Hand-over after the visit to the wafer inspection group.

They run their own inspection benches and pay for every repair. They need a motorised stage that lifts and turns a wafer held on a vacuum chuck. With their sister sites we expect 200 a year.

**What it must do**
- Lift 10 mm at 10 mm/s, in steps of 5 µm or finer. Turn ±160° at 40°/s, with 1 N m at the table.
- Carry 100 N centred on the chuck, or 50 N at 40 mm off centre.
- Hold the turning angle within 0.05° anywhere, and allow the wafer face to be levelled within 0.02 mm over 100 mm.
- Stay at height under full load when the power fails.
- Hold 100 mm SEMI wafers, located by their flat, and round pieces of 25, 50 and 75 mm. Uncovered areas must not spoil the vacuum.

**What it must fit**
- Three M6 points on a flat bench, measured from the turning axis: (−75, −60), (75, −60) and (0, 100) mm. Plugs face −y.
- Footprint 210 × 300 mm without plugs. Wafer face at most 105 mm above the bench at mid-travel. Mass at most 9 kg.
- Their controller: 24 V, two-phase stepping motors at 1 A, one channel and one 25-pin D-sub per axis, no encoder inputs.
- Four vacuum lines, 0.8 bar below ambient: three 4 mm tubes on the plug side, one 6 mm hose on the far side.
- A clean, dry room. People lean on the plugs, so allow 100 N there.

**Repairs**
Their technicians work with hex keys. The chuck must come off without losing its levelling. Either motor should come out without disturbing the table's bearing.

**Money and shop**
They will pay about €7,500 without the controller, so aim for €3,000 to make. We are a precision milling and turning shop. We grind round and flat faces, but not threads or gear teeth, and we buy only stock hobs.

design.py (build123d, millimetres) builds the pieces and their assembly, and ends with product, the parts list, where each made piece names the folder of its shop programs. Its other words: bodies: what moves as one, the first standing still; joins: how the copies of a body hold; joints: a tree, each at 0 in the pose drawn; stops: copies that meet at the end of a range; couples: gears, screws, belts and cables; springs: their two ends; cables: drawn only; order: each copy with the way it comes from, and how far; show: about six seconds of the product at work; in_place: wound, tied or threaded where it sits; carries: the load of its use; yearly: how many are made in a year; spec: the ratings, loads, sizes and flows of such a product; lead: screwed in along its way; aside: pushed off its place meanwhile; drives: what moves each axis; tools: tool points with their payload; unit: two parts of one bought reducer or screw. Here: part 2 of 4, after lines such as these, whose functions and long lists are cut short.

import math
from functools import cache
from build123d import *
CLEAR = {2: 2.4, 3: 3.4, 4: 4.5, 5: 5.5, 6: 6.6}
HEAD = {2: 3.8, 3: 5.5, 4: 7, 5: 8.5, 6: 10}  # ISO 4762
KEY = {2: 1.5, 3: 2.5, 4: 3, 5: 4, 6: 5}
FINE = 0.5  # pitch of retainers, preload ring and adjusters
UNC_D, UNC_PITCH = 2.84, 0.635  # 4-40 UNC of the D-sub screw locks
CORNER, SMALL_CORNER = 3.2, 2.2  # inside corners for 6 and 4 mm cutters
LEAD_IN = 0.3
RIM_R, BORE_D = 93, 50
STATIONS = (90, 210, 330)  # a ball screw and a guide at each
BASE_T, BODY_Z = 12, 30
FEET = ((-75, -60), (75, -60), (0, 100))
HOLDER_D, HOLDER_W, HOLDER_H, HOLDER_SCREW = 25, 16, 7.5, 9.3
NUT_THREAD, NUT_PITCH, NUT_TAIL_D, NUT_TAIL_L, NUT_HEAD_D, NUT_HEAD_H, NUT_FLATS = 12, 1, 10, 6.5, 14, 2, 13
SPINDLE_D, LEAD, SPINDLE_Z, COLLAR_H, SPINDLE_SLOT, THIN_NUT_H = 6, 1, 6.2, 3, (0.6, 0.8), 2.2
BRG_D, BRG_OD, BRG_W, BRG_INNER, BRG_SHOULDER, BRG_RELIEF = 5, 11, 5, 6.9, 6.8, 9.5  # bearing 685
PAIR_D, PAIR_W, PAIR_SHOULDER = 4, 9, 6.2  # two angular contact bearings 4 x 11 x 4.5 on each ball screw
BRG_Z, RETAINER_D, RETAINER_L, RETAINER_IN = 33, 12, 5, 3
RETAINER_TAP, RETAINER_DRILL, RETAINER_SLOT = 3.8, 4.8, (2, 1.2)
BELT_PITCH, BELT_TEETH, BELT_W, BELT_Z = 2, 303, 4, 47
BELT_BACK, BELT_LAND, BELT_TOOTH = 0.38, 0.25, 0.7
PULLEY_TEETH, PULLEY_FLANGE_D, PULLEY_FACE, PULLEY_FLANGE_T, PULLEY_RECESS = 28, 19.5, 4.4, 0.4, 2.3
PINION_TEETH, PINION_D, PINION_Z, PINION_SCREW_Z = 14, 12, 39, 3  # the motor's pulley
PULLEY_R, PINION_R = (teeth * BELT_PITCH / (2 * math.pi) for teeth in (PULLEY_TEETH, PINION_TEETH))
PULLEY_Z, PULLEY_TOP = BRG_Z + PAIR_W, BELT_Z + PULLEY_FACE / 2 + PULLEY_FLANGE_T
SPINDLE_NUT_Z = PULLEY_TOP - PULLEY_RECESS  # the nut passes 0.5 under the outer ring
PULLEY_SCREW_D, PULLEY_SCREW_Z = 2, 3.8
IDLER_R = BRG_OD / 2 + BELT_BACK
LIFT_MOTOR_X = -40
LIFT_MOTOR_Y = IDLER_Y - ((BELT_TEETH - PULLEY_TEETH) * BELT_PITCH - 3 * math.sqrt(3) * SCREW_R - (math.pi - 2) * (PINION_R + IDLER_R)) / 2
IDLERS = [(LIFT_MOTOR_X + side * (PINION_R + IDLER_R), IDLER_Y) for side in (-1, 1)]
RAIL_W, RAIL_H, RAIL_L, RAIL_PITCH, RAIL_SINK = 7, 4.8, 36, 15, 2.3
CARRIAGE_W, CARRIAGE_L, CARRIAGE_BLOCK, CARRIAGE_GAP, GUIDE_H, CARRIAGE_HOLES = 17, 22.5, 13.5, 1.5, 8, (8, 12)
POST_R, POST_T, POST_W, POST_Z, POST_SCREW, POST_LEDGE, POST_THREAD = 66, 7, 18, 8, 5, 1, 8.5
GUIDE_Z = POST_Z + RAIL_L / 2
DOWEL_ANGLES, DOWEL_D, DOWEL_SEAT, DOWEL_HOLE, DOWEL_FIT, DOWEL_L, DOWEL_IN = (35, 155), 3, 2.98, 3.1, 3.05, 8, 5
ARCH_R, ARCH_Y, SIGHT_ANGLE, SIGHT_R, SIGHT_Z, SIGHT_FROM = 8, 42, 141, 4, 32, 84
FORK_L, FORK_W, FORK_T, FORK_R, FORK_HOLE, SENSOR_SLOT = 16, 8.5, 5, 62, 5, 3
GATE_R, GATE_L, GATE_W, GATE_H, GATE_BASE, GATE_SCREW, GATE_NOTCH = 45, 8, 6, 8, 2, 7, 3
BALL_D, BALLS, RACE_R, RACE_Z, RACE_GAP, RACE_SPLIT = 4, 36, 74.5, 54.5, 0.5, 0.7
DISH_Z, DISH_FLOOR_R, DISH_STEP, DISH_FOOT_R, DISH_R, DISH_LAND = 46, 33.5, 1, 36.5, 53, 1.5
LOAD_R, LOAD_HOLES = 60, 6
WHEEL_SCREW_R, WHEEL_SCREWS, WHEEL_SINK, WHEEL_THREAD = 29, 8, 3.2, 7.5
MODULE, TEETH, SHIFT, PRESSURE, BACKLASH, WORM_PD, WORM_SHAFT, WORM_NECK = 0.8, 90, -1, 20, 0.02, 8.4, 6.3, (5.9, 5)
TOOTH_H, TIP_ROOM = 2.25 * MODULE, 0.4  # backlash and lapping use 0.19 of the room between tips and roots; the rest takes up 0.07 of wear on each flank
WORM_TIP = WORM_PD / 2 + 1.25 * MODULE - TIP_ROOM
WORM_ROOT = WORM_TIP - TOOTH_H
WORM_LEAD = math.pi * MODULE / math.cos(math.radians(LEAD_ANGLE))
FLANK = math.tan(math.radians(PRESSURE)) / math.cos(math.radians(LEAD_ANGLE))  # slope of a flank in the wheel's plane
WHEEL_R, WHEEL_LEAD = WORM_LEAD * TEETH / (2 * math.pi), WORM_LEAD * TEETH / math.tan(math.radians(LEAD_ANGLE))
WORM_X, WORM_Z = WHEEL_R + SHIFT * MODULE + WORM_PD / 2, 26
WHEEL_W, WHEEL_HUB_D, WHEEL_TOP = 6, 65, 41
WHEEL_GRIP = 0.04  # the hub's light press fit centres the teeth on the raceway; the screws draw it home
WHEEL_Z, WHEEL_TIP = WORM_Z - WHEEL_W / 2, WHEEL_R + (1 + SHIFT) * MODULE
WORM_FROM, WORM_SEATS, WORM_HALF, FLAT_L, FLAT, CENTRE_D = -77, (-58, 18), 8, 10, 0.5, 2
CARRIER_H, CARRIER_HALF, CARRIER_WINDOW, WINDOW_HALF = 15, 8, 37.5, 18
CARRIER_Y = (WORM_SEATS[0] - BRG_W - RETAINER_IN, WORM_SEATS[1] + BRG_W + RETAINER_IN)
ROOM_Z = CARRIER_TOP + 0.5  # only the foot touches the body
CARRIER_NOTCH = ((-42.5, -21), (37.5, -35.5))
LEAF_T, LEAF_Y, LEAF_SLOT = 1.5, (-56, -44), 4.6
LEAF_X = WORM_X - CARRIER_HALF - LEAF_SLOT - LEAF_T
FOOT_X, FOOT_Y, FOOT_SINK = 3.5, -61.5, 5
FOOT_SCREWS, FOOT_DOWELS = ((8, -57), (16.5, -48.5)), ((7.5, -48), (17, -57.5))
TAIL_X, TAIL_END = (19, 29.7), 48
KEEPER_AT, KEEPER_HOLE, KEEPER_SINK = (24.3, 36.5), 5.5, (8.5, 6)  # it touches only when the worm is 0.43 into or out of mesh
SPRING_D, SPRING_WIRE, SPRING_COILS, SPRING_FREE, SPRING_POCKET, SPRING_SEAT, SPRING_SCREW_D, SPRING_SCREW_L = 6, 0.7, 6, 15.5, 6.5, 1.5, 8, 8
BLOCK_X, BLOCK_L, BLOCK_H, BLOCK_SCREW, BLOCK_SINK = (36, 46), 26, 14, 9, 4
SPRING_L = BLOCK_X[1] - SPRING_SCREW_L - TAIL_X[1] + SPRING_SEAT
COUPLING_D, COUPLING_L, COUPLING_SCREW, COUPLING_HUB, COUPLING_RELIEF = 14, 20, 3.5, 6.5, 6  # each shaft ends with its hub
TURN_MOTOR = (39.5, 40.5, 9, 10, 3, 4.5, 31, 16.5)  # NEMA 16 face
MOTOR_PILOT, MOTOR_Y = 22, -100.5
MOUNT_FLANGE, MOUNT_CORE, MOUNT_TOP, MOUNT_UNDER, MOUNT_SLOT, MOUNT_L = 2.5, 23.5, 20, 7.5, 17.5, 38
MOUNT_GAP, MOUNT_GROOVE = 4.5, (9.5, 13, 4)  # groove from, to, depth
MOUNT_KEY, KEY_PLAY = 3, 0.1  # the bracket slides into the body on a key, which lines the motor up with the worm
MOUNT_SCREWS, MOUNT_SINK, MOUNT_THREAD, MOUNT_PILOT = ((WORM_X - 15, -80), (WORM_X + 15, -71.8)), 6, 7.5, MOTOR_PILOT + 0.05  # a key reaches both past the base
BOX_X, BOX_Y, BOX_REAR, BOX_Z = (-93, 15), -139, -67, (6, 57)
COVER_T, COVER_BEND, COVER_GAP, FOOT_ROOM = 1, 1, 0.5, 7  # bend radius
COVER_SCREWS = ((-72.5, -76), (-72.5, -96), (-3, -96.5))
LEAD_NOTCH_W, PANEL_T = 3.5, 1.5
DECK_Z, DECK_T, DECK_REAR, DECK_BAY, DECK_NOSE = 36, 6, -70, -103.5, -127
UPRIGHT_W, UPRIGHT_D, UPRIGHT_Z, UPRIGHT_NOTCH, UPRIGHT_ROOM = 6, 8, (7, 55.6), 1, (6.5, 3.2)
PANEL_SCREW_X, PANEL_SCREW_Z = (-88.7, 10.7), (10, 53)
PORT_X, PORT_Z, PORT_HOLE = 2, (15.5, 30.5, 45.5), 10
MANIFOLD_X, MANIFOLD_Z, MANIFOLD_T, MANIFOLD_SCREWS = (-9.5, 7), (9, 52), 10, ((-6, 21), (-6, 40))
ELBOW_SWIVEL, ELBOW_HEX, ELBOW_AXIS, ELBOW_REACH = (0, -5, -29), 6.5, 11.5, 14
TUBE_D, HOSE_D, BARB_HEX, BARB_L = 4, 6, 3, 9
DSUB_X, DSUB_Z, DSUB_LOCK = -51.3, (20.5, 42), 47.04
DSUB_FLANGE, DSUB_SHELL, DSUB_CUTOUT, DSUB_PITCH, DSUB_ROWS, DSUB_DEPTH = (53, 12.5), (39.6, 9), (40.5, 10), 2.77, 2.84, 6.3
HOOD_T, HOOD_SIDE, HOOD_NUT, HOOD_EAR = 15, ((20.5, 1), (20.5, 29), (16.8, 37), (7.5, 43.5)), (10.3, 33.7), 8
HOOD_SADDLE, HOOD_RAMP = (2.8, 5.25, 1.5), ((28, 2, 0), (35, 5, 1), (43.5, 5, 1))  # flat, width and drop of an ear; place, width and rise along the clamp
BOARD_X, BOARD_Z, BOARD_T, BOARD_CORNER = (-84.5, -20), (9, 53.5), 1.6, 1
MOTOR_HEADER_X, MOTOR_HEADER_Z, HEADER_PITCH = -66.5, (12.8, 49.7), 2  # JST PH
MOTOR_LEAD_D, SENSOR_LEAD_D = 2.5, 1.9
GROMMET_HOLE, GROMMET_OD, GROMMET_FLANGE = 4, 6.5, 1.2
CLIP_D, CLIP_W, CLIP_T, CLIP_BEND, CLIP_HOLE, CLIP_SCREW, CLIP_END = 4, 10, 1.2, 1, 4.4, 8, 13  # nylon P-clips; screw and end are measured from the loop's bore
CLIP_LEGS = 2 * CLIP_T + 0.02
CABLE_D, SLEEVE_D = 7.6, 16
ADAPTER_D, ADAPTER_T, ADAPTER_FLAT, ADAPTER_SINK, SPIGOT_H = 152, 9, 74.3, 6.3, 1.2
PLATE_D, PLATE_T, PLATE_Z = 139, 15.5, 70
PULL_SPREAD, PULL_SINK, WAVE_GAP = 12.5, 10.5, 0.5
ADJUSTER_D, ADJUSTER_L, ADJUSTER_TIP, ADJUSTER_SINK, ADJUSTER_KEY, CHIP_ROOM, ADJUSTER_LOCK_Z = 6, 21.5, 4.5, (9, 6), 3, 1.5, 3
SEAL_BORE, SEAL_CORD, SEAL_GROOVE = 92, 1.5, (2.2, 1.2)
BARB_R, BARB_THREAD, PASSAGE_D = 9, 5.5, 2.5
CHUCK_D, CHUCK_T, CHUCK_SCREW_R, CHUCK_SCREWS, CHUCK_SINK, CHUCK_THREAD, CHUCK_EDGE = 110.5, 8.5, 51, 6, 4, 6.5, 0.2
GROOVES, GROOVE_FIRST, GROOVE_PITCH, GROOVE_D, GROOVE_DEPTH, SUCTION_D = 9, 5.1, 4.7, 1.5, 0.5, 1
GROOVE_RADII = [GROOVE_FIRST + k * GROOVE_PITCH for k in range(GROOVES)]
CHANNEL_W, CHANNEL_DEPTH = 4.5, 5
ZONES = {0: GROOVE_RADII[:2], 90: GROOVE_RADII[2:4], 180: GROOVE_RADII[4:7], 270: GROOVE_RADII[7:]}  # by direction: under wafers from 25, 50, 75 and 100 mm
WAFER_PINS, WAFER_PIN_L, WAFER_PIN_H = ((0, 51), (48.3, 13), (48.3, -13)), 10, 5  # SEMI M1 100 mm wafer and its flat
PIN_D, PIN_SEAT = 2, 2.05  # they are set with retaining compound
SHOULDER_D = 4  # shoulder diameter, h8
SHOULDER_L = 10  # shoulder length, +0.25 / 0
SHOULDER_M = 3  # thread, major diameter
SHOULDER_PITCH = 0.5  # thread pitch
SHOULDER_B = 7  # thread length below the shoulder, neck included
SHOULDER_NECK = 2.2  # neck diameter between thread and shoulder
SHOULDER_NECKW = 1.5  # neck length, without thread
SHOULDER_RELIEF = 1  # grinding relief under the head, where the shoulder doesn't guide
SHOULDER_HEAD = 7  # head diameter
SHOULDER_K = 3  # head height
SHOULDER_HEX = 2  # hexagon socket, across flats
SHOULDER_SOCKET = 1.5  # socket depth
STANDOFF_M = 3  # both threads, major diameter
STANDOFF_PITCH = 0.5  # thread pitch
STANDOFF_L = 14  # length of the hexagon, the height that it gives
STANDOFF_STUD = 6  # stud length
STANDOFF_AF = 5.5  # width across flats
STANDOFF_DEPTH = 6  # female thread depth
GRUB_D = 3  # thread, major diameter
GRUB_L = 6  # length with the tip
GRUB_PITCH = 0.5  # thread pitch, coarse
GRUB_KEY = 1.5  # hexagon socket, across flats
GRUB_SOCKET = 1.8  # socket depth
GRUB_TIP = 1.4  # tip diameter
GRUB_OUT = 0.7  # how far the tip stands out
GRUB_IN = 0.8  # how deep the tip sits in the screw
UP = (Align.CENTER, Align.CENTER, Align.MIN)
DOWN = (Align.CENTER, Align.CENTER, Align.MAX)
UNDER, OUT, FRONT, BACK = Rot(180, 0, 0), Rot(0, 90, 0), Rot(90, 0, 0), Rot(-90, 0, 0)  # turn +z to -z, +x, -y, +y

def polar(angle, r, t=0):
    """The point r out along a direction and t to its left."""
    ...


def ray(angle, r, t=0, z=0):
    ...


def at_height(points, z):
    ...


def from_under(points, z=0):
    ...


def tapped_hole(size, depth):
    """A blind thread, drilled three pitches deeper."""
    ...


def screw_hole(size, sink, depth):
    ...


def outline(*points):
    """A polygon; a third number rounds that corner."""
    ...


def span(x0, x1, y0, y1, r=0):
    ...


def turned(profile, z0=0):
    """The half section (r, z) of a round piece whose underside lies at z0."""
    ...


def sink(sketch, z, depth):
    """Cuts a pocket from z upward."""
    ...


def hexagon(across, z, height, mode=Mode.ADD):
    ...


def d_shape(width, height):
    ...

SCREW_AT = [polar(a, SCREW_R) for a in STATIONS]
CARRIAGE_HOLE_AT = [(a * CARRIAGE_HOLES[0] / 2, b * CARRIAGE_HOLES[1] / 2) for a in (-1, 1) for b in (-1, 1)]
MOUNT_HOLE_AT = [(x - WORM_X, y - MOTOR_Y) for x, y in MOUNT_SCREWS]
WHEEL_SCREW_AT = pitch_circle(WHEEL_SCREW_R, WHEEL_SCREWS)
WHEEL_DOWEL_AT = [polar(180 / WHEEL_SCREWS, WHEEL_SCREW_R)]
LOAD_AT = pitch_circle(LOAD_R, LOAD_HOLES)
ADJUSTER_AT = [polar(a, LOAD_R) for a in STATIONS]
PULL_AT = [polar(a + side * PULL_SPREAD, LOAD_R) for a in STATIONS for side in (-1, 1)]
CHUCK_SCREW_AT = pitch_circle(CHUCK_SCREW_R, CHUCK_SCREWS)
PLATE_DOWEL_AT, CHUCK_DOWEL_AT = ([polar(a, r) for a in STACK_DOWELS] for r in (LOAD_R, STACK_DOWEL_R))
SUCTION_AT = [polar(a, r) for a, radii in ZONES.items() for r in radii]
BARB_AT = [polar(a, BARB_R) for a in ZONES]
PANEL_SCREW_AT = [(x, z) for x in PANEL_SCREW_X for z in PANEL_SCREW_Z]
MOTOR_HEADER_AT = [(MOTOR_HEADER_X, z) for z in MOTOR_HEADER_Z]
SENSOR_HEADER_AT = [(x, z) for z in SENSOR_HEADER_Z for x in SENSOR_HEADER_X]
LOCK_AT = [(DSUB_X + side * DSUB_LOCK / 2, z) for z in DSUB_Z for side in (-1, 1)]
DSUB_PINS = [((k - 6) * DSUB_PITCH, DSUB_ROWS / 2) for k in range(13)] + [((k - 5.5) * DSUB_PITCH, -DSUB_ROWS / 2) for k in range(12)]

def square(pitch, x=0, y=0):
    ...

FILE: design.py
# ---------------------------------------------------------------- worm drive
def wheel_teeth():
    base = WHEEL_R * math.cos(math.atan(FLANK))
    involute = lambda r: math.degrees(math.tan(a := math.acos(base / r)) - a)
    half = lambda r: 90 / TEETH - math.degrees((BACKLASH / 2 - SHIFT * MODULE * FLANK) / WHEEL_R) + involute(WHEEL_R) - involute(r)
    radii, step = (WHEEL_TIP - TOOTH_H, WHEEL_TIP - MODULE, WHEEL_TIP), 360 / TEETH
    rise, fall = ([polar(side * half(r), r) for r in radii] for side in (-1, 1))
    with BuildLine() as tooth:
        ThreePointArc(*rise)
        Line(rise[2], fall[2])
        ThreePointArc(*fall[::-1])
        Line(fall[0], polar(step, *rise[0]))
    return Face(Wire([edge.rotate(Axis.Z, k * step) for k in range(TEETH) for edge in tooth.edges()]))


def wheel_hub():
    r, top = (WHEEL_HUB_D + WHEEL_GRIP) / 2, WHEEL_TOP - WHEEL_Z
    return [(r - 0.5, top), (r, top - 0.5), (r, WHEEL_W)]


def make_worm_wheel():
    # The shop has no hob of the worm's size, so the teeth are a helical gear's, without a throat. They are then lapped on a spare worm, 0.05 deep at the
    # middle of each flank, until the worm bears along a line 2.2 long
    teeth, twist, top = wheel_teeth(), 180 * WHEEL_W / WHEEL_LEAD, WHEEL_TOP - WHEEL_Z
    with BuildPart() as wheel:
        loft([Rot(0, 0, -twist) * teeth, Pos(0, 0, WHEEL_W) * Rot(0, 0, twist) * teeth], ruled=True)
        revolve(turned([(0, top), *wheel_hub(), (0, WHEEL_W)]), Axis.Z)
        Hole(BORE_D / 2)
        with Locations(*at_height(WHEEL_SCREW_AT, top)):
            tapped_hole(3, WHEEL_THREAD)
        with Locations(*at_height(WHEEL_DOWEL_AT, top)):
            Hole(DOWEL_SEAT / 2, DOWEL_IN + 1)
    return wheel.part


def worm_profile():
    """From the coupling end; the thread runs out in a neck at each end."""
    j, s, n = BRG_D / 2, WORM_SHAFT / 2, WORM_NECK[0] / 2
    end, foot = WORM_SEATS[1] + BRG_W + LEAD_IN, WORM_HALF + WORM_TIP - n
    half = [(WORM_TIP, WORM_HALF), (n, foot), (n, foot + WORM_NECK[1]), (s, foot + WORM_NECK[1])]
    points = [(j - LEAD_IN, WORM_FROM), (j, WORM_FROM + LEAD_IN), (j, WORM_SEATS[0]), (s, WORM_SEATS[0]), *[(r, -y) for r, y in half[::-1]], *half,
              (s, WORM_SEATS[1]), (j, WORM_SEATS[1]), (j, end - LEAD_IN), (j - LEAD_IN, end)]
    return [(r, y - WORM_FROM) for r, y in points]


def worm_gap(r):
    """Width of the thread's groove at a radius."""
    return WORM_LEAD / 2 + BACKLASH + 2 * (r - WORM_PD / 2) * FLANK


def make_worm():
    # The shop grinds no threads: this one is finish-cut in bar that is hard as sold, so that no quench bends it, and polished
    profile, root, over = worm_profile(), WORM_ROOT, WORM_TIP + 0.2
    section = turned([(root, -worm_gap(root) / 2), (over, -worm_gap(over) / 2), (over, worm_gap(over) / 2), (root, worm_gap(root) / 2)])
    groove = Solid.sweep(section.face(), Wire([Edge.make_helix(WORM_LEAD, WORM_LEAD, WORM_PD / 2)]), is_frenet=True)
    end, cone = profile[-1][1], CENTRE_D / 2 * math.sqrt(3)
    with BuildPart() as worm:
        revolve(turned([(0, cone), (CENTRE_D / 2, 0), *profile, (CENTRE_D / 2, end), (0, end - cone)]), Axis.Z)
        for turn in range(-5, 6):
            with Locations((0, 0, -WORM_FROM + (turn - 0.5) * WORM_LEAD)):
                add(groove, mode=Mode.SUBTRACT)
        sink(span(-BRG_D, BRG_D, BRG_D / 2 - FLAT, BRG_D), 0, FLAT_L)
    return worm.part


def carrier_outline():
    left, right, r = WORM_X - CARRIER_HALF, WORM_X + CARRIER_HALF, SMALL_CORNER
    (front, rear), ((notch_from, notch_to), apex), (root, head) = CARRIER_Y, CARRIER_NOTCH, LEAF_Y
    beam = [(left, head, r), (left, front), (right, front), (right, notch_from), (*apex, CORNER), (right, notch_to), (right, rear), (TAIL_X[1], rear, CORNER), (TAIL_X[1], TAIL_END, 1),
            (TAIL_X[0], TAIL_END, 2), (TAIL_X[0], 0), (LEAF_X, 0)]
    foot = [(LEAF_X, root, r), (LEAF_X - LEAF_SLOT, root, r), (LEAF_X - LEAF_SLOT, head, 1), (FOOT_X, head, 3), (FOOT_X, FOOT_Y, 3), (LEAF_X + LEAF_T, FOOT_Y, 1), (LEAF_X + LEAF_T, head, r)]
    with BuildSketch() as shape:
        add(outline(*beam, *foot))
        Circle(CARRIER_WINDOW, mode=Mode.SUBTRACT)
        add(span(0, CARRIER_WINDOW + 0.3, -WINDOW_HALF, WINDOW_HALF, CORNER), mode=Mode.SUBTRACT)
    return shape.sketch


def make_worm_carrier():
    with BuildPart() as carrier:
        extrude(carrier_outline(), amount=CARRIER_H, dir=(0, 0, 1))
        for y, way in zip(CARRIER_Y, (FRONT, BACK)):
            with Locations(Pos(WORM_X, y, CARRIER_H / 2) * way):
                CounterBoreHole((RETAINER_D - FINE) / 2, RETAINER_D / 2, RETAINER_TAP, RETAINER_DRILL)
        with Locations(Pos(WORM_X, 0, CARRIER_H / 2) * BACK):
            Hole(BRG_OD / 2)
        with Locations(*from_under(FOOT_SCREWS)):
            screw_hole(3, FOOT_SINK, CARRIER_H)
        with Locations(*FOOT_DOWELS):
            Hole(DOWEL_FIT / 2)
        with Locations(*from_under([KEEPER_AT])):  # this screw keeps the leaf from being bent too far
            CounterBoreHole(KEEPER_HOLE / 2, KEEPER_SINK[0] / 2, KEEPER_SINK[1], CARRIER_H)
        with Locations(Pos(TAIL_X[1], ARCH_Y, CARRIER_H / 2) * OUT):
            Hole(SPRING_POCKET / 2, SPRING_SEAT)
    return carrier.part


def block_outline():
    w = (BLOCK_X[1] - BLOCK_X[0]) / 2
    return span(-w, w, -BLOCK_L / 2, BLOCK_L / 2, 3)


def make_spring_block():
    with BuildPart() as block:
        extrude(block_outline(), amount=BLOCK_H)
        with Locations(*from_under([(0, -BLOCK_SCREW), (0, BLOCK_SCREW)])):
            screw_hole(3, BLOCK_SINK, BLOCK_H)
        with Locations(Pos(0, 0, BLOCK_H - ROOM_Z + WORM_Z) * OUT):
            Hole(SPRING_SCREW_D / 2)
    return block.part


def make_preload_spring():
    with BuildPart() as spring:
        Cylinder(SPRING_D / 2, SPRING_L, align=UP)
        Hole(SPRING_D / 2 - SPRING_WIRE)
    return spring.part


def mount_key():
    """The origin is the middle of the motor's face."""
    return span(-MOUNT_CORE / 2, MOUNT_CORE / 2, MOUNT_FLANGE + MOUNT_GAP, MOUNT_L)


def body_rim():
    """The bracket's head stands against it."""
    with BuildSketch() as shape:
        with Locations((-WORM_X, -MOTOR_Y)):
            Circle(RIM_R + 0.05)
    return shape.sketch


def mount_flange():
    half = TURN_MOTOR[0] / 2
    return span(-half, half, -half, half, TURN_MOTOR[4])


def mount_slot():
    return span(-MOUNT_SLOT / 2, MOUNT_SLOT / 2, MOUNT_FLANGE, MOUNT_L + 8, CORNER)


def mount_groove():
    return span(-MOUNT_CORE / 2 - 4, MOUNT_CORE / 2 + 4, *MOUNT_GROOVE[:2])


def make_motor_bracket():
    half, seat = TURN_MOTOR[0] / 2, BODY_Z - WORM_Z
    with BuildPart() as bracket:
        extrude(Plane.XZ * mount_flange(), amount=MOUNT_FLANGE, dir=(0, 1, 0))
        extrude(Plane.XY.offset(-MOUNT_UNDER) * span(-half, half, MOUNT_FLANGE, MOUNT_L), amount=MOUNT_UNDER + seat)
        extrude(Plane.XY.offset(seat) * mount_key(), amount=MOUNT_TOP - seat)
        sink(body_rim(), seat + MOUNT_KEY, MOUNT_TOP)
        sink(mount_groove(), MOUNT_TOP - MOUNT_GROOVE[2], MOUNT_GROOVE[2])
        sink(mount_slot(), -MOUNT_UNDER, MOUNT_UNDER + MOUNT_SLOT / 2)
        with Locations(BACK):
            Cylinder(MOUNT_PILOT / 2, MOUNT_FLANGE, align=UP, mode=Mode.SUBTRACT)
            with Locations(*square(TURN_MOTOR[6])):
                Cylinder(CLEAR[3] / 2, MOUNT_FLANGE, align=UP, mode=Mode.SUBTRACT)
        with Locations(*from_under(MOUNT_HOLE_AT, -MOUNT_UNDER)):
            screw_hole(3, MOUNT_SINK, MOUNT_UNDER + seat)
    return bracket.part


# ---------------------------------------------------------------- connector box
def upright_outline():
    return span(*UPRIGHT_Z, -UPRIGHT_W / 2, UPRIGHT_W / 2)


def across_upright(width):
    mid = DECK_Z + DECK_T / 2
    return span(mid - width / 2, mid + width / 2, -UPRIGHT_W - 2, UPRIGHT_W + 2)


def upright_notch():
    return across_upright(DECK_T + 0.06)


def upright_room():
    return across_upright(UPRIGHT_ROOM[0])


def make_panel_upright():
    """Lies along x, the panel's side down."""
    with BuildPart() as upright:
        extrude(upright_outline(), amount=UPRIGHT_D)
        sink(upright_room(), 0, UPRIGHT_ROOM[1])
        sink(upright_notch(), UPRIGHT_D - UPRIGHT_NOTCH, UPRIGHT_NOTCH)
        with Locations((DECK_Z + DECK_T / 2, 0)):
            Hole(CLEAR[3] / 2)
        with Locations(*[(z, 0) for z in PANEL_SCREW_Z]):
            Hole(3 / 2)
    return upright.part


def manifold_outline():
    return span(*MANIFOLD_X, *MANIFOLD_Z, 1)


def make_vacuum_block():
    with BuildPart() as block:
        extrude(manifold_outline(), amount=MANIFOLD_T)
        with Locations(*[(PORT_X, z) for z in PORT_Z]):
            Hole(5 / 2)
        with Locations(*MANIFOLD_SCREWS):
            Hole(3 / 2)
    return block.part


def panel_face():
    with BuildSketch() as shape:
        add(span(*BOX_X, *BOX_Z, 0.5))
        with Locations(*[(DSUB_X, z) for z in DSUB_Z]):
            add(d_shape(*DSUB_CUTOUT), mode=Mode.SUBTRACT)
        with Locations(*LOCK_AT, *PANEL_SCREW_AT, *MANIFOLD_SCREWS):
            Circle(3.2 / 2, mode=Mode.SUBTRACT)
        with Locations(*[(PORT_X, z) for z in PORT_Z]):
            Circle(PORT_HOLE / 2, mode=Mode.SUBTRACT)
    return shape.sketch


def make_panel():
    with BuildPart() as panel:
        extrude(panel_face(), amount=PANEL_T)
    return panel.part


def cover_top():
    """The flat between the two bends."""
    bend = COVER_BEND + COVER_T
    with BuildSketch() as shape:
        add(outline((BOX_X[0] + bend, BOX_Y), (BOX_X[1] - bend, BOX_Y), (BOX_X[1] - bend, FEET[0][1]), (FEET[0][0], FEET[0][1]), (FEET[0][0], BOX_REAR), (BOX_X[0] + bend, BOX_REAR)))
        Circle(RIM_R + COVER_GAP, mode=Mode.SUBTRACT)
        with Locations(FEET[0]):
            Circle(FOOT_ROOM, mode=Mode.SUBTRACT)
        with Locations(*COVER_SCREWS):
            Circle(CLEAR[3] / 2, mode=Mode.SUBTRACT)
    return shape.sketch


COVER_SIDE_ENDS = (BOX_REAR, -math.sqrt((RIM_R + COVER_GAP) ** 2 - (BOX_X[1] - COVER_BEND - COVER_T) ** 2))
LEAD_Y = MOTOR_Y - TURN_MOTOR[2] / 2


def make_box_cover():
    height, bend = BOX_Z[1] - BOX_Z[0], COVER_BEND + COVER_T
    with BuildPart() as cover:
        extrude(Plane.XY.offset(height - COVER_T) * cover_top(), amount=COVER_T, dir=(0, 0, 1))
        for x, inward, end in zip(BOX_X, (1, -1), COVER_SIDE_ENDS):
            with BuildSketch(Plane.XZ.offset(-BOX_Y)):
                with Locations((x + inward * bend, height - bend)):
                    Circle(bend)
                    Circle(COVER_BEND, mode=Mode.SUBTRACT)
                add(span(*sorted((x, x + inward * bend)), height - bend, height), mode=Mode.INTERSECT)
                add(span(*sorted((x, x + inward * COVER_T)), 0, height - bend))
            extrude(amount=end - BOX_Y, dir=(0, 1, 0))
        with BuildSketch(Plane.YZ.offset(BOX_X[1])):  # way for the rotation motor's lead
            with Locations((LEAD_Y, 0)):
                SlotCenterToCenter(2 * (WORM_Z - BOX_Z[0]), LEAD_NOTCH_W, rotation=90)
            with Locations((LEAD_Y, WORM_Z - BOX_Z[0])):
                Circle(GROMMET_HOLE / 2)
        extrude(amount=-bend, mode=Mode.SUBTRACT)
    return cover.part


def header_pins(count):
    return [(k - (count - 1) / 2) * HEADER_PITCH for k in range(count)]


def make_board():
    """The D-sub side is on top."""
    with BuildPart() as board:
        extrude(span(*BOARD_X, *BOARD_Z, BOARD_CORNER), amount=BOARD_T)
        with Locations(*LOCK_AT):
            Hole(3.2 / 2)
        with Locations(*[(DSUB_X + x, z + y) for z in DSUB_Z for x, y in DSUB_PINS]):
            Hole(1 / 2)
        with Locations(*[(x + pin, z) for places, count in ((MOTOR_HEADER_AT, 4), (SENSOR_HEADER_AT, 3)) for x, z in places for pin in header_pins(count)]):
            Hole(0.75 / 2)
    return board.part


# ---------------------------------------------------------------- chuck stack
def disc_rim(d, top, edge=LEAD_IN):
    return [(d / 2 - edge, 0), (d / 2, edge), (d / 2, top - edge), (d / 2 - edge, top)]


def adapter_spigot():
    r = DISH_R - 0.02
    return [(r - LEAD_IN, -SPIGOT_H), (r, LEAD_IN - SPIGOT_H), (r, 0)]


def adapter_flat():
    return span(-ADAPTER_D / 6, ADAPTER_D / 6, -ADAPTER_FLAT - 14, -ADAPTER_FLAT)

def make_adapter():
    with BuildPart() as adapter:
        revolve(turned([(BORE_D / 2, -SPIGOT_H), *adapter_spigot(), *disc_rim(ADAPTER_D, ADAPTER_T), (BORE_D / 2, ADAPTER_T)]), Axis.Z)
        sink(adapter_flat(), 0, ADAPTER_T)
        with Locations(*at_height(LOAD_AT, ADAPTER_T)):
            screw_hole(6, ADAPTER_SINK, ADAPTER_T)
        with Locations(*PULL_AT):
            Hole(5 / 2)
        with Locations(*at_height(PLATE_DOWEL_AT, ADAPTER_T)):
            Hole(DOWEL_SEAT / 2, DOWEL_IN + 1)
    return adapter.part


def ring_groove(r, width):
    with BuildSketch() as groove:
        Circle(r + width / 2)
        Circle(r - width / 2, mode=Mode.SUBTRACT)
    return groove.sketch


def make_levelling_plate():
    with BuildPart() as plate:
        revolve(turned([(0, 0), *disc_rim(PLATE_D, PLATE_T), (0, PLATE_T)]), Axis.Z)
        sink(ring_groove((SEAL_BORE + SEAL_CORD) / 2, SEAL_GROOVE[0]), PLATE_T - SEAL_GROOVE[1], SEAL_GROOVE[1])
        with Locations(*at_height(PULL_AT, PLATE_T)):
            screw_hole(5, PULL_SINK, PLATE_T)
        with Locations(*at_height(ADJUSTER_AT, PLATE_T)):
            CounterBoreHole(ADJUSTER_D / 2, ADJUSTER_SINK[0] / 2, ADJUSTER_SINK[1], PLATE_T)
        with Locations(*[ray(a, LOAD_R, 0, ADJUSTER_LOCK_Z) * OUT for a in STATIONS]):
            Cylinder(3 / 2, PLATE_D / 2, align=UP, mode=Mode.SUBTRACT)
        with Locations(*at_height(CHUCK_SCREW_AT, PLATE_T)):
            tapped_hole(3, CHUCK_THREAD)
        with Locations(*at_height(CHUCK_DOWEL_AT, PLATE_T)):
            Hole(DOWEL_SEAT / 2, DOWEL_IN + 1)
        with Locations(*from_under(PLATE_DOWEL_AT)):
            Hole(DOWEL_FIT / 2, DOWEL_IN)
        with Locations(*from_under(BARB_AT)):
            tapped_hole(5, BARB_THREAD)
        with Locations(*BARB_AT):
            Hole(PASSAGE_D / 2)
    return plate.part


def adjuster_profile():
    r = ADJUSTER_D / 2
    return [(ADJUSTER_TIP / 2, 0), (r, r - ADJUSTER_TIP / 2), (r, ADJUSTER_L - 0.5), (r - 0.5, ADJUSTER_L)]


def make_adjuster():
    with BuildPart() as adjuster:
        revolve(turned([(0, 0), *adjuster_profile(), (0, ADJUSTER_L)]), Axis.Z)
        hexagon(ADJUSTER_KEY, ADJUSTER_L - ADJUSTER_KEY, ADJUSTER_KEY, Mode.SUBTRACT)
        with Locations((0, 0, ADJUSTER_L)):  # chip room under the socket
            Hole(ADJUSTER_KEY / 2, ADJUSTER_KEY + CHIP_ROOM)
    return adjuster.part


def chuck_channels():
    with BuildSketch() as channels:
        for angle, radii in ZONES.items():
            inner, outer = min(BARB_R, *radii), max(BARB_R, *radii)
            with Locations(ray(angle, (inner + outer) / 2)):
                SlotCenterToCenter(outer - inner, CHANNEL_W)
    return channels.sketch


def make_chuck():
    with BuildPart() as chuck:
        revolve(turned([(0, 0), *disc_rim(CHUCK_D, CHUCK_T, CHUCK_EDGE), (0, CHUCK_T)]), Axis.Z)
        with Locations((0, 0, CHUCK_T - GROOVE_DEPTH + GROOVE_D / 2)):
            for r in GROOVE_RADII:
                Torus(r, GROOVE_D / 2, mode=Mode.SUBTRACT)
        sink(chuck_channels(), 0, CHANNEL_DEPTH)
        with Locations(*SUCTION_AT):
            Hole(SUCTION_D / 2)
        with Locations(*at_height(CHUCK_SCREW_AT, CHUCK_T)):
            screw_hole(3, CHUCK_SINK, CHUCK_T)
        with Locations(*from_under(CHUCK_DOWEL_AT)):
            Hole(DOWEL_FIT / 2, DOWEL_IN)
        with Locations(*at_height(WAFER_PINS, CHUCK_T)):
            Hole(PIN_SEAT / 2, WAFER_PIN_L - WAFER_PIN_H)
    return chuck.part


# ---------------------------------------------------------------- standard parts
def shank(d, length, top=0):
    tip = 0.12 * d
    return [(0, -length), (d / 2 - tip, -length), (d / 2, tip - length), (d / 2, top)]


@cache
def make_cap_screw(d, length):
    r = HEAD[d] / 2
    with BuildPart() as screw:
        revolve(turned([*shank(d, length), (r, 0), (r, 0.9 * d), (0.9 * r, d), (0, d)]), Axis.Z)
        hexagon(KEY[d], 0.45 * d, d, Mode.SUBTRACT)
    return screw.part


@cache
def make_button_screw(length):
    with BuildPart() as screw:
        with BuildSketch(Plane.XZ):
            with BuildLine():
                Polyline((1.3, 1.65), (0, 1.65), *shank(3, length), (2.85, 0), (2.85, 0.25))
                RadiusArc((2.85, 0.25), (1.3, 1.65), -3.2)
            make_face()
        revolve(axis=Axis.Z)
        hexagon(2, 0.5, 2, Mode.SUBTRACT)
    return screw.part


@cache
def make_set_screw(d, length):
    with BuildPart() as screw:
        revolve(turned([*shank(d, length), (0, 0)]), Axis.Z)
        hexagon(d / 2, -0.4 * min(length, 2 * d), d, Mode.SUBTRACT)
    return screw.part


def make_shoulder_screw():
    with BuildPart() as screw:
        with Locations((0, 0, SHOULDER_L + SHOULDER_K)):
            Cylinder(SHOULDER_HEAD / 2, SHOULDER_K, align=DOWN)
        chamfer(screw.edges().group_by(Axis.Z)[-1], 0.04 * SHOULDER_HEAD)
        with BuildSketch(Plane.XY.offset(SHOULDER_L + SHOULDER_K)):
            RegularPolygon(SHOULDER_HEX / 2, 6, major_radius=False)
        extrude(amount=-SHOULDER_SOCKET, mode=Mode.SUBTRACT)
        with Locations((0, 0, SHOULDER_L)):
            Cylinder(0.47 * SHOULDER_D, SHOULDER_RELIEF, align=DOWN)
        with Locations((0, 0, SHOULDER_L - SHOULDER_RELIEF)):
            Cylinder(SHOULDER_D / 2, SHOULDER_L - SHOULDER_RELIEF, align=DOWN)  # the ground shoulder
        chamfer(screw.edges().group_by(Axis.Z)[0], 0.03 * SHOULDER_D)
        Cylinder(SHOULDER_NECK / 2, SHOULDER_NECKW, align=DOWN)
        with Locations((0, 0, -SHOULDER_NECKW)):
            Cylinder(SHOULDER_M / 2, SHOULDER_B - SHOULDER_NECKW, align=DOWN)  # the thread, at its major diameter
        chamfer(screw.edges().group_by(Axis.Z)[0], 0.6 * SHOULDER_PITCH)
    return screw.part


def make_grub_screw():
    with BuildPart() as screw:
        with Locations((0, 0, GRUB_OUT)):
            Cylinder(GRUB_D / 2, GRUB_L - GRUB_OUT, align=UP)
        chamfer(screw.edges().filter_by(GeomType.CIRCLE), 0.6 * GRUB_PITCH)
        with Locations((0, 0, GRUB_OUT)):
            Cylinder(GRUB_TIP / 2, GRUB_IN, align=UP, mode=Mode.SUBTRACT)
        with BuildSketch(Plane.XY.offset(GRUB_L)):
            RegularPolygon(GRUB_KEY / 2, 6, major_radius=False)
        extrude(amount=-GRUB_SOCKET, mode=Mode.SUBTRACT)
    return screw.part


def make_grub_tip():
    with BuildPart() as tip:
        Cylinder(GRUB_TIP / 2, GRUB_OUT + GRUB_IN, align=UP)
        chamfer(tip.edges().sort_by(Axis.Z)[0], 0.08 * GRUB_TIP)
    return tip.part


def make_thin_nut():
    with BuildPart() as nut:
        hexagon(7, 0, THIN_NUT_H)
        revolve(turned([(2, 0), (3.5, 0), (4.1, 0.43), (4.1, THIN_NUT_H - 0.43), (3.5, THIN_NUT_H), (2, THIN_NUT_H)]), Axis.Z, mode=Mode.INTERSECT)
    return nut.part


def make_wave_washer():
    with BuildPart() as washer:
        Cylinder(5, WAVE_GAP, align=UP)
        Hole(5.3 / 2)
    return washer.part


@cache
def make_dowel(d, length):
    with BuildPart() as dowel:
        Cylinder(d / 2, length, align=UP)
        chamfer(dowel.edges().filter_by(GeomType.CIRCLE), 0.1 * d)
    return dowel.part


def make_ball():
    with BuildPart() as ball:
        Sphere(BALL_D / 2)
    return ball.part


def make_o_ring():
    with BuildPart() as ring:
        Torus((SEAL_BORE + SEAL_CORD) / 2, SEAL_CORD / 2)
    return ring.part


def make_inner_ring(bore, shoulder, width):
    with BuildPart() as ring:
        Cylinder(shoulder / 2, width, align=UP)
        Hole(bore / 2)
    return ring.part


def make_bearing_shell(shoulder, width):
    r, land, shield = BRG_OD / 2, 4.6, shoulder / 2 + 0.05
    with BuildPart() as ring:
        revolve(turned([(shield, 0.3), (land, 0.3), (land, 0), (r, 0), (r, width), (land, width), (land, width - 0.3), (shield, width - 0.3)]), Axis.Z)
    return ring.part


def make_standoff():
    with BuildPart() as standoff:
        Cylinder(0.59 * STANDOFF_AF, STANDOFF_L, align=UP)
        chamfer(standoff.edges().filter_by(GeomType.CIRCLE), 0.08 * STANDOFF_AF)  # turned ends, which cut the hexagon's corners
        with BuildSketch():
            RegularPolygon(STANDOFF_AF / 2, 6, major_radius=False, rotation=30)
        extrude(amount=STANDOFF_L, mode=Mode.INTERSECT)
        with Locations((0, 0, STANDOFF_L)):
            Cylinder(STANDOFF_M / 2, STANDOFF_DEPTH, align=DOWN, mode=Mode.SUBTRACT)  # female thread, at its major diameter
        Cylinder(STANDOFF_M / 2 - 0.65 * STANDOFF_PITCH, 1.5 * STANDOFF_PITCH, align=DOWN)  # undercut
        with Locations((0, 0, -1.5 * STANDOFF_PITCH)):
            Cylinder(STANDOFF_M / 2, STANDOFF_STUD - 1.5 * STANDOFF_PITCH, align=DOWN)  # stud
        chamfer(standoff.edges().group_by(Axis.Z)[0], 0.6 * STANDOFF_PITCH)
    return standoff.part


def make_grommet():
    """The origin is the sheet's outer face."""
    with BuildPart() as grommet:
        with Locations((0, 0, GROMMET_FLANGE / 2), (0, 0, -COVER_T - GROMMET_FLANGE / 2)):
            Cylinder(GROMMET_OD / 2, GROMMET_FLANGE)
        fillet(grommet.edges(), 0.4 * GROMMET_FLANGE)
        Cylinder(GROMMET_HOLE / 2, COVER_T, align=DOWN)
        Hole(MOTOR_LEAD_D / 2)
    return grommet.part


@cache
def make_clip(d):
    loop, bend = (d + CLIP_T) / 2, CLIP_BEND + CLIP_T / 2
    centre, upper, end = loop + CLIP_T / 2, CLIP_LEGS - CLIP_T / 2, d / 2 + CLIP_END
    fall = math.degrees(math.asin((centre - upper - bend) / (loop + bend)))
    knee = polar(fall, loop + bend)[0]
    with BuildPart() as clip:
        with BuildLine(Plane.XZ) as path:
            Line((end, CLIP_T / 2), (0, CLIP_T / 2))
            CenterArc((0, centre), loop, -90, -270 - fall)
            CenterArc((knee, upper + bend), bend, 180 - fall, 90 + fall)
            Line((knee, upper), (end, upper))
        with BuildSketch(Plane(origin=(end, 0, CLIP_T / 2), x_dir=(0, 1, 0), z_dir=(-1, 0, 0))):
            Rectangle(CLIP_W, CLIP_T)
        sweep(path=path.line)
        with Locations((d / 2 + CLIP_SCREW, 0)):
            Hole(CLIP_HOLE / 2)
        fillet(clip.edges().filter_by(Axis.Z).group_by(Axis.X)[-1], 0.4 * CLIP_W)
    return clip.part


# ---------------------------------------------------------------- bought units
def make_ball_screw():
    """The origin is the shoulder under the bearings."""
    r, j, top = SPINDLE_D / 2, PAIR_D / 2, SPINDLE_NUT_Z + THIN_NUT_H
    with BuildPart() as screw:
        revolve(turned([(0, SPINDLE_Z), (r - LEAD_IN, SPINDLE_Z), (r, SPINDLE_Z + LEAD_IN), (r, BRG_Z), (j, BRG_Z), (j, top), (0, top)], BRG_Z), Axis.Z)
        with Locations((0, 0, top - BRG_Z)):  # a driver turns the screw in its loosened pulley, to level the body
            Box(SPINDLE_D, *SPINDLE_SLOT, align=DOWN, mode=Mode.SUBTRACT)
    return screw.part


def make_ball_nut():
    r, tail, head = SPINDLE_D / 2, NUT_TAIL_D / 2 - 0.015, NUT_HEAD_D / 2
    with BuildPart() as nut:
        revolve(turned([(r + 0.2, -NUT_TAIL_L), (tail - LEAD_IN, -NUT_TAIL_L), (tail, LEAD_IN - NUT_TAIL_L), (tail, 0.5), (NUT_THREAD / 2, 0.5), (NUT_THREAD / 2, HOLDER_H), (head, HOLDER_H),
                        (head, HOLDER_H + 0.6), (head - 2, HOLDER_H + NUT_HEAD_H), (r, HOLDER_H + NUT_HEAD_H), (r, 0), (r + 0.2, 0)]), Axis.Z)
        Box(NUT_FLATS, 2 * NUT_HEAD_D, 4 * HOLDER_H, mode=Mode.INTERSECT)
    return nut.part


def toothed_rim(teeth, flange_d):
    """With its flanges; the origin is the middle of the belt."""
    tip = teeth * BELT_PITCH / (2 * math.pi) - BELT_LAND - 0.02
    groove = outline((tip + 0.3, -0.85), (tip + 0.3, 0.85), (tip - BELT_TOOTH - 0.05, 0.42), (tip - BELT_TOOTH - 0.05, -0.42))
    with BuildPart() as rim:
        with BuildSketch():
            Circle(tip)
            with PolarLocations(0, teeth):
                add(groove, mode=Mode.SUBTRACT)
        extrude(amount=PULLEY_FACE / 2, both=True)
        with Locations(*[(0, 0, side * (PULLEY_FACE + PULLEY_FLANGE_T) / 2) for side in (-1, 1)]):
            Cylinder(flange_d / 2, PULLEY_FLANGE_T)
    return rim.part


def make_pulley():
    """The spindle's nut clamps it against the bearings at any angle, and a set screw locks it."""
    rim = toothed_rim(PULLEY_TEETH, PULLEY_FLANGE_D)
    with BuildPart() as pulley:
        Cylinder(PAIR_SHOULDER / 2, BELT_Z - PULLEY_Z, align=UP)
        with Locations((0, 0, BELT_Z - PULLEY_Z)):
            add(rim)
        with Locations((0, 0, PULLEY_TOP - PULLEY_Z)):
            CounterBoreHole(PAIR_D / 2, 6, PULLEY_RECESS)
        with Locations(Pos(0, 0, PULLEY_SCREW_Z) * OUT):
            Cylinder(PULLEY_SCREW_D / 2, PULLEY_FLANGE_D, align=UP, mode=Mode.SUBTRACT)
    return pulley.part


def make_motor_pulley():
    rim = toothed_rim(PINION_TEETH, PINION_D)
    with BuildPart() as pulley:
        Cylinder(PINION_D / 2, BELT_Z - PULLEY_FACE / 2 - PINION_Z, align=UP)
        with Locations((0, 0, BELT_Z - PINION_Z)):
            add(rim)
        Hole(BRG_D / 2)
        with Locations(Pos(0, 0, PINION_SCREW_Z) * OUT):
            Cylinder(3 / 2, PINION_D, align=UP, mode=Mode.SUBTRACT)
    return pulley.part


# Counter-clockwise round the belt: centre, and pitch radius (negative where its back runs on an idler)
WHEELS = [(SCREW_AT[0], PULLEY_R), (SCREW_AT[1], PULLEY_R), (IDLERS[0], -IDLER_R), ((LIFT_MOTOR_X, LIFT_MOTOR_Y), PINION_R), (IDLERS[1], -IDLER_R), (SCREW_AT[2], PULLEY_R)]
HEADINGS = (120, 240, 360, 270, 450, 360, 480)  # the belt's heading into each wheel, and out of the last


def belt_point(k, heading, out=0):
    (x, y), r = WHEELS[k % len(WHEELS)]
    dx, dy = polar(heading - 90, r + out)
    return x + dx, y + dy


def belt_legs():
    """For each wheel: how far along the belt it begins, the length of its wrap, and that of the run after it."""
    start, legs = 0, []
    for k, (_, r) in enumerate(WHEELS):
        wrap, run = r * math.radians(HEADINGS[k + 1] - HEADINGS[k]), math.dist(belt_point(k, HEADINGS[k + 1]), belt_point(k + 1, HEADINGS[k + 1]))
        legs.append((start, wrap, run))
        start += wrap + run
    return legs


def along_belt(s, out):
    k, (start, wrap, _) = [leg for leg in enumerate(belt_legs()) if leg[1][0] <= s][-1]
    x, y = belt_point(k, HEADINGS[k] + math.degrees(min(s - start, wrap) / WHEELS[k][1]), out)
    dx, dy = polar(HEADINGS[k + 1], max(s - start - wrap, 0))
    return x + dx, y + dy


def pulley_angle(k, facing):
    """The angle nearest to `facing` at which a groove of wheel k takes a tooth of the belt."""
    step = math.degrees(BELT_PITCH / WHEELS[k][1])
    groove = HEADINGS[k] - 90 + step * (0.5 - belt_legs()[k][0] / BELT_PITCH)
    return groove + round((facing - groove) / step) * step


def make_belt():
    tooth = ((-0.62, 0), (-0.3, BELT_TOOTH), (0.3, BELT_TOOTH), (0.62, 0))
    inside = [along_belt((k + 0.5) * BELT_PITCH + s, -BELT_LAND - depth) for k in range(BELT_TEETH) for s, depth in tooth]
    with BuildPart() as belt:
        with BuildLine() as back:
            for k, (a, b) in enumerate(zip(HEADINGS, HEADINGS[1:])):
                ThreePointArc(*[belt_point(k, heading, BELT_BACK) for heading in (a, (a + b) / 2, b)])
                Line(belt_point(k, b, BELT_BACK), belt_point(k + 1, b, BELT_BACK))
        extrude(Face(back.wire(), [Wire.make_polygon(at_height(inside, 0))]), amount=BELT_W, dir=(0, 0, 1))
    return belt.part


def rail_section(play):
    w, n, h = RAIL_W / 2 + play, RAIL_W / 2 - 0.6 + play, RAIL_H
    side = [(w, -play), (w, 0.45 * h), (n, 0.58 * h), (n, 0.68 * h), (w, 0.8 * h), (w, h + play)]
    return Plane.YZ * outline(*side, *[(-y, z) for y, z in side[::-1]])


def make_rail():
    with BuildPart() as rail:
        extrude(rail_section(0), amount=RAIL_L / 2, both=True)
        with Locations((0, 0, RAIL_H)), GridLocations(RAIL_PITCH, 0, 2, 1):
            screw_hole(2, RAIL_SINK, RAIL_H)
    return rail.part


def make_carriage():
    with BuildPart() as carriage:
        with Locations((0, 0, CARRIAGE_GAP)):
            Box(CARRIAGE_BLOCK, CARRIAGE_W, GUIDE_H - CARRIAGE_GAP, align=UP)
            Box(CARRIAGE_L, CARRIAGE_W - 0.5, GUIDE_H - CARRIAGE_GAP - 0.3, align=UP)
        extrude(rail_section(0.05), amount=CARRIAGE_L, both=True, mode=Mode.SUBTRACT)
        with Locations(*at_height(CARRIAGE_HOLE_AT, GUIDE_H)):
            Hole(2 / 2, 2.5)
    return carriage.part


def tie_screw_head():
    """Pan head M2.5 with its cross recess."""
    with BuildPart() as head:
        Cylinder(2.4, 2.1, align=UP)
        fillet(head.edges().sort_by(Axis.Z)[-1], 1)
        with Locations((0, 0, 2.1)):
            for turn in (0, 90):
                Box(2.8, 0.6, 1.2, rotation=(0, 0, turn), align=DOWN, mode=Mode.SUBTRACT)
    return head.part


def make_motor_caps(side, length, front, rear, corner, _, pitch, __):
    face, head = span(-side / 2, side / 2, -side / 2, side / 2, corner), tie_screw_head()
    with BuildPart() as caps:
        extrude(face, amount=-front)
        extrude(Plane.XY.offset(-length) * face, amount=rear)
        fillet(caps.edges().group_by(Axis.Z)[0], 0.6)
        Cylinder(MOTOR_PILOT / 2, 2, align=UP)
        Hole(BRG_D / 2 + 0.05, front)
        with Locations(*square(pitch)):
            Hole(3 / 2, 4.5)
        with Locations(Pos(0, 0, -length) * UNDER):
            Hole(0.32 * side, 0.2)  # seat of the rating plate
            with Locations(*square(pitch)):
                CounterSinkHole(2.7, 3.1, 2.5)
                with Locations((0, 0, -2.5)):
                    add(head)
    return caps.part


def make_motor_stator(side, length, front, rear, _, edge, *__):
    with BuildPart() as stator:
        with Locations((0, 0, -front)):
            Box(side - 0.4, side - 0.4, length - front - rear, align=DOWN)
        chamfer(stator.edges().filter_by(Axis.Z), edge)
        Hole(MOTOR_PILOT / 2 + 0.1)
    return stator.part


def make_motor_rotor(_, length, front, rear, *more):
    reach = more[-1]
    with BuildPart() as rotor:
        revolve(turned([(0, rear + 1 - length), (MOTOR_PILOT / 2, rear + 1 - length), (MOTOR_PILOT / 2, -front - 1), (BRG_D / 2, -front - 1), (BRG_D / 2, reach - LEAD_IN),
                        (BRG_D / 2 - LEAD_IN, reach), (0, reach)]), Axis.Z)
        sink(span(BRG_D / 2 - FLAT, BRG_D, -BRG_D, BRG_D), reach - FLAT_L, FLAT_L)
    return rotor.part


def make_coupling():
    """Each hub's tenon slides in an acetal disc, at right angles to the other's, so the worm follows its spring freely. One solid"""
    gap, tenon = 0.2, 4
    between = COUPLING_L - 2 * COUPLING_HUB
    with BuildPart() as coupling:
        Cylinder(COUPLING_D / 2, COUPLING_L)
        with Locations(*[Location((0, 0, side * (between - gap) / 2), (0, 0, turn)) for side, turn in ((-1, 0), (1, 90))]):
            with GridLocations(COUPLING_D + tenon, 0, 2, 1):
                Box(COUPLING_D, COUPLING_D, gap, mode=Mode.SUBTRACT)
        Hole(BRG_D / 2)
        Cylinder(COUPLING_RELIEF / 2, between, mode=Mode.SUBTRACT)
        with Locations(*[Pos(0, 0, side * (COUPLING_L / 2 - COUPLING_SCREW)) * BACK for side in (-1, 1)]):
            Cylinder(3 / 2, COUPLING_D, align=UP, mode=Mode.SUBTRACT)
    return coupling.part


def make_lift_sensor():
    with BuildPart() as sensor:
        extrude(span(0, FORK_L, -FORK_W / 2, FORK_W / 2), amount=FORK_T)
        sink(span(FORK_L - 6, FORK_L, -SENSOR_SLOT / 2, SENSOR_SLOT / 2), 0, FORK_T)
        with Locations((FORK_HOLE, 0)):
            Hole(2.2 / 2)
    return sensor.part


def make_rotation_sensor():
    with BuildPart() as sensor:
        Box(GATE_L, GATE_W, GATE_H, align=UP)
        with BuildSketch():
            SlotCenterPoint((GATE_SCREW / 2, 0), (GATE_SCREW, 0), GATE_W)
        extrude(amount=GATE_BASE)
        with Locations((0, 0, GATE_BASE)):
            Box(SENSOR_SLOT, GATE_W, GATE_H, align=UP, mode=Mode.SUBTRACT)
        with Locations((GATE_SCREW, 0)):
            Hole(2.2 / 2)
    return sensor.part


def make_header(count):
    width = (count - 1) * HEADER_PITCH + 3.9
    with BuildPart() as header:
        Box(width, 4.5, 6, align=UP)
        with Locations((0, 0, 1.5)):
            Box(width - 1, 3.5, 6, align=UP, mode=Mode.SUBTRACT)
        with Locations((0, 2, 2)):  # keyway
            Box(width - 5, 1, 6, align=UP, mode=Mode.SUBTRACT)
        with Locations(*[(x, 0) for x in header_pins(count)]):
            Cylinder(0.3, 3, align=DOWN)
    return header.part


def make_lead_plug(count):
    width = (count - 1) * HEADER_PITCH + 3.9
    with BuildPart() as plug:
        with Locations((0, 0, 1.5)):
            Box(width - 1.1, 3.4, 4.6, align=UP)
        with Locations((0, 1.9, 2.1)):  # key
            Box(width - 5.1, 0.7, 4, align=UP)
        with Locations((0, 0, 6.1)):
            Box(width, 4.5, 1.9, align=UP)
    return plug.part


def make_dsub():
    """The origin is the flange's front face, which lies behind the panel."""
    locks = [(side * DSUB_LOCK / 2, 0) for side in (-1, 1)]
    with BuildPart() as dsub:
        extrude(span(-DSUB_FLANGE[0] / 2, DSUB_FLANGE[0] / 2, -DSUB_FLANGE[1] / 2, DSUB_FLANGE[1] / 2, 1), amount=-0.8)
        extrude(d_shape(*DSUB_SHELL), amount=DSUB_DEPTH - 0.3, dir=(0, 0, 1))
        sink(d_shape(DSUB_SHELL[0] - 0.8, DSUB_SHELL[1] - 0.8), 0.3, DSUB_DEPTH)
        extrude(d_shape(*DSUB_SHELL), amount=DSUB_DEPTH, dir=(0, 0, -1))
        with Locations(*at_height(DSUB_PINS, -DSUB_DEPTH)):
            Cylinder(0.35, 3, align=DOWN)
        with Locations(*locks):
            Cylinder(2.75, DSUB_DEPTH, align=DOWN)
            Cylinder(1.5, DSUB_DEPTH + 3, align=DOWN)  # board lock
            Hole(UNC_D / 2, 5.5)
    return dsub.part


def make_jack_post():
    height = DSUB_DEPTH - PANEL_T
    with BuildPart() as post:
        hexagon(4.75, 0, height)
        Cylinder(UNC_D / 2, 6, align=DOWN)
        with Locations((0, 0, height)):
            Hole(UNC_D / 2, 4)
    return post.part


def hood_nut_pocket():
    with BuildPart() as pocket:
        hexagon(4.8, -2.6, 2.6)
        Cylinder(2.9, 0.7, align=DOWN)
    return pocket.part


def hood_nut():
    """Nut and screw end, in their pocket."""
    with BuildPart() as nut:
        hexagon(4.2, -2.6, 1.6)
        Cylinder(1.1, 2.6, align=DOWN)
        chamfer(nut.edges().sort_by(Axis.Z)[-1], 0.3)
    return nut.part


def saddle(depth):
    """The rear face of a hood's ear, whose slopes the washer draws together."""
    flat, wide, drop = HOOD_SADDLE
    side = [(flat, 0), (wide, -drop), (wide, depth - drop), (flat, depth)]
    return Plane.YZ * outline(*side, *[(-y, z) for y, z in side[::-1]])


@cache
def make_hood():
    """The origin is the plug's flange; the cable leaves along +z."""
    half, length = HOOD_T / 2, HOOD_SIDE[-1][1]
    plan, core = (Plane.XZ * outline(*[(x - k, z - k, 1) for x, z in HOOD_SIDE], *[(k - x, z - k, 1) for x, z in HOOD_SIDE[::-1]]) for k in (0, 0.2))
    ribs = [((7.5, 1.5), (10, 1.5), (17.5, 8), (17.5, 10.5)), ((14.5, 15.5), (17.5, 18.5), (17.5, 22), (14.5, 19)), ((9, 25), (15.8, 31.5), (14.5, 32.8), (9, 27.5))]
    pocket, nut, (_, ear, drop) = hood_nut_pocket(), hood_nut(), HOOD_SADDLE
    with BuildPart() as hood:
        extrude(plan, amount=half, both=True)
        fillet([edge for side in (0, -1) for edge in hood.edges().group_by(Axis.Y)[side]], 0.9)
        with Locations((0, 0, 1)):
            Box(DSUB_FLANGE[0], 2 * ear, HOOD_EAR - 1 - drop, align=UP)
        extrude(Pos(0, 0, HOOD_EAR) * saddle(-drop), amount=DSUB_FLANGE[0] / 2, both=True)
        Box(2 * DSUB_FLANGE[0], 0.3, 2 * length, mode=Mode.SUBTRACT)  # seam of the two halves
        extrude(core, amount=0.15, both=True)
        with Locations((0, 0, 1)):
            Box(DSUB_FLANGE[0] - 0.4, 0.3, HOOD_EAR - 1, align=UP)
        extrude(span(-DSUB_FLANGE[0] / 2, DSUB_FLANGE[0] / 2, -DSUB_FLANGE[1] / 2, DSUB_FLANGE[1] / 2, 1), amount=1)
        extrude(d_shape(DSUB_SHELL[0] - 0.9, DSUB_SHELL[1] - 0.9), amount=DSUB_DEPTH - 0.5, dir=(0, 0, -1))
        for side, way in ((1, BACK), (-1, FRONT)):
            lip = outline(*[(side * y, z, *r) for y, z, *r in ((half - 1.4, -2.2), (half, -2.2, 1.2), (half, 2.2), (half - 1.4, 2.2))])
            extrude(Plane.YZ * lip, amount=14, both=True)  # over the flange
            with Locations(*[(x, side * DSUB_FLANGE[1] / 2, 0.6) for x in (-DSUB_LOCK / 2, DSUB_LOCK / 2)]):  # folded tabs of the flange
                Box(2.5, 0.8, 1.6)
            with BuildSketch(Plane.XZ.offset(-side * half)):  # grip ribs
                add([outline(*[(k * x, z) for x, z in rib]) for rib in ribs for k in (-1, 1)])
                add(outline((0, 1.5), (5, 6.5), (3.4, 6.5), (0, 3.5), (-3.4, 6.5), (-5, 6.5)))
            extrude(amount=0.3, dir=(0, side, 0))
            loft([Pos(0, side * (half + rise - 1), z) * span(-w, w, -1, 1) for z, w, rise in HOOD_RAMP], ruled=True)  # over the cable clamp
            with Locations(*[Pos(x, side * half, HOOD_NUT[1]) * way for x in (-HOOD_NUT[0], HOOD_NUT[0])]):
                add(pocket, mode=Mode.SUBTRACT)
                add(nut)
        with Locations((0, 0, length)):
            Hole(CABLE_D / 2 + 0.8, 4)
        with Locations(*[(side * DSUB_LOCK / 2, 0) for side in (-1, 1)]):
            Hole(3 / 2)
    return hood.part


def make_hood_screw():
    """With its captive saddle washer; the origin is the face that bears on the hood's ear."""
    with BuildPart() as screw:
        extrude(saddle(0.8), amount=2.9, both=True)
        with Locations((0, 0, 0.8)):
            Cylinder(2.3, 2.8, align=UP)
        fillet(screw.edges().group_by(Axis.Z)[-1], 1)
        with Locations((0, 0, 3.6)):
            Box(0.8, 5, 1, align=DOWN, mode=Mode.SUBTRACT)
        Cylinder(UNC_D / 2, HOOD_EAR + 3, align=DOWN)
    return screw.part


def make_controller_plug():
    """A hood whose captive screws are backed out."""
    hood, screw = make_hood(), make_hood_screw()
    with BuildPart() as plug:
        add(hood)
        with Locations(*[(side * DSUB_LOCK / 2, 0, HOOD_EAR + 3) for side in (-1, 1)]):
            add(screw)
            with Locations((0, 0, -3)):
                Cylinder(1.6, 2, align=DOWN)
    return plug.part


def make_elbow_stud():
    with BuildPart() as stud:
        hexagon(8, PANEL_T, ELBOW_HEX - PANEL_T)
        revolve(turned([(0, PANEL_T), (4.7, PANEL_T), (4.7, ELBOW_HEX - 0.5), (3.9, ELBOW_HEX), (0, ELBOW_HEX)]), Axis.Z, mode=Mode.INTERSECT)
        Cylinder(4.5, PANEL_T, align=UP)  # sealing ring
        Cylinder(5 / 2, 4, align=DOWN)
        Hole(PASSAGE_D / 2)
    return stud.part


def make_elbow_body():
    neck, socket = 3.4, 3.8
    with BuildPart() as body:
        with Locations((0, 0, ELBOW_HEX)):
            Cylinder(neck, ELBOW_AXIS - ELBOW_HEX, align=UP)
        with Locations(Pos(0, 0, ELBOW_AXIS) * OUT):
            Sphere(neck + 0.05)
            Cylinder(neck - 0.05, 7, align=UP)
            with Locations((0, 0, 6)):
                Cylinder(socket, ELBOW_REACH - 6, align=UP)
        chamfer(body.faces().sort_by(Axis.X)[-1].edges(), 0.6)
        rib = outline((-socket, ELBOW_HEX), (0, ELBOW_HEX), (7, ELBOW_AXIS), (7, ELBOW_AXIS + socket - 0.1), (-socket, ELBOW_AXIS + socket - 0.1, 3.5))
        extrude(Plane.XZ * rib, amount=0.5, both=True)
        Cylinder(PASSAGE_D / 2, ELBOW_AXIS + 0.5, align=UP, mode=Mode.SUBTRACT)
        with Locations(Pos(0, 0, ELBOW_AXIS) * OUT):
            Cylinder(PASSAGE_D / 2 - 0.1, ELBOW_REACH, align=UP, mode=Mode.SUBTRACT)
            with Locations((0, 0, ELBOW_REACH)):
                CounterBoreHole(TUBE_D / 2, 2.6, 3, 10)
            with Locations((0, 0, ELBOW_REACH - 2.5)):  # groove for the collar's lip
                Cylinder(2.9, 1, mode=Mode.SUBTRACT)
    return body.part


def make_elbow_collar():
    r = TUBE_D / 2
    with BuildPart() as collar:
        revolve(turned([(r, -3), (2.9, -3), (2.9, -2), (2.6, -2), (2.6, 0.8), (4, 0.8), (4, 2.2), (3.6, 2.6), (r, 2.6)]), Axis.Z)
    return collar.part


@cache
def make_barb(tube):
    r = 0.35 * tube
    with BuildPart() as barb:
        hexagon(7, 0, BARB_HEX)
        ridges = [(r + out, BARB_L - back) for back in (4.4, 2.2) for out in (0, 0.35)]
        revolve(turned([(0, -4), (2.5, -4), (2.5, BARB_HEX), (r, BARB_HEX), *ridges, (r, BARB_L), (0, BARB_L)]), Axis.Z)
        Hole(r - 0.45)
    return barb.part


# ---------------------------------------------------------------- where the pieces stand
GUIDE = Rot(0, -90, 0)  # +x up the rail, +z toward the axis
GUIDES = [ray(a, POST_R, 0, GUIDE_Z) * GUIDE for a in STATIONS]
SCREW_WHEELS = (0, 1, 5)
SPINDLES = [Location(at, (0, 0, pulley_angle(k, a + 180))) for at, k, a in zip(at_height(SCREW_AT, 0), SCREW_WHEELS, STATIONS)]  # the set screws face the belt's open side
LIFT_AXLE = Location((LIFT_MOTOR_X, LIFT_MOTOR_Y, 0), (0, 0, pulley_angle(3, 270)))
LIFT_MOTOR_AT = Pos(LIFT_MOTOR_X, LIFT_MOTOR_Y, DECK_Z)
PULLEYS = [axle * Pos(0, 0, PULLEY_Z) for axle in SPINDLES]
ON_FLAT = BRG_D / 2 - FLAT
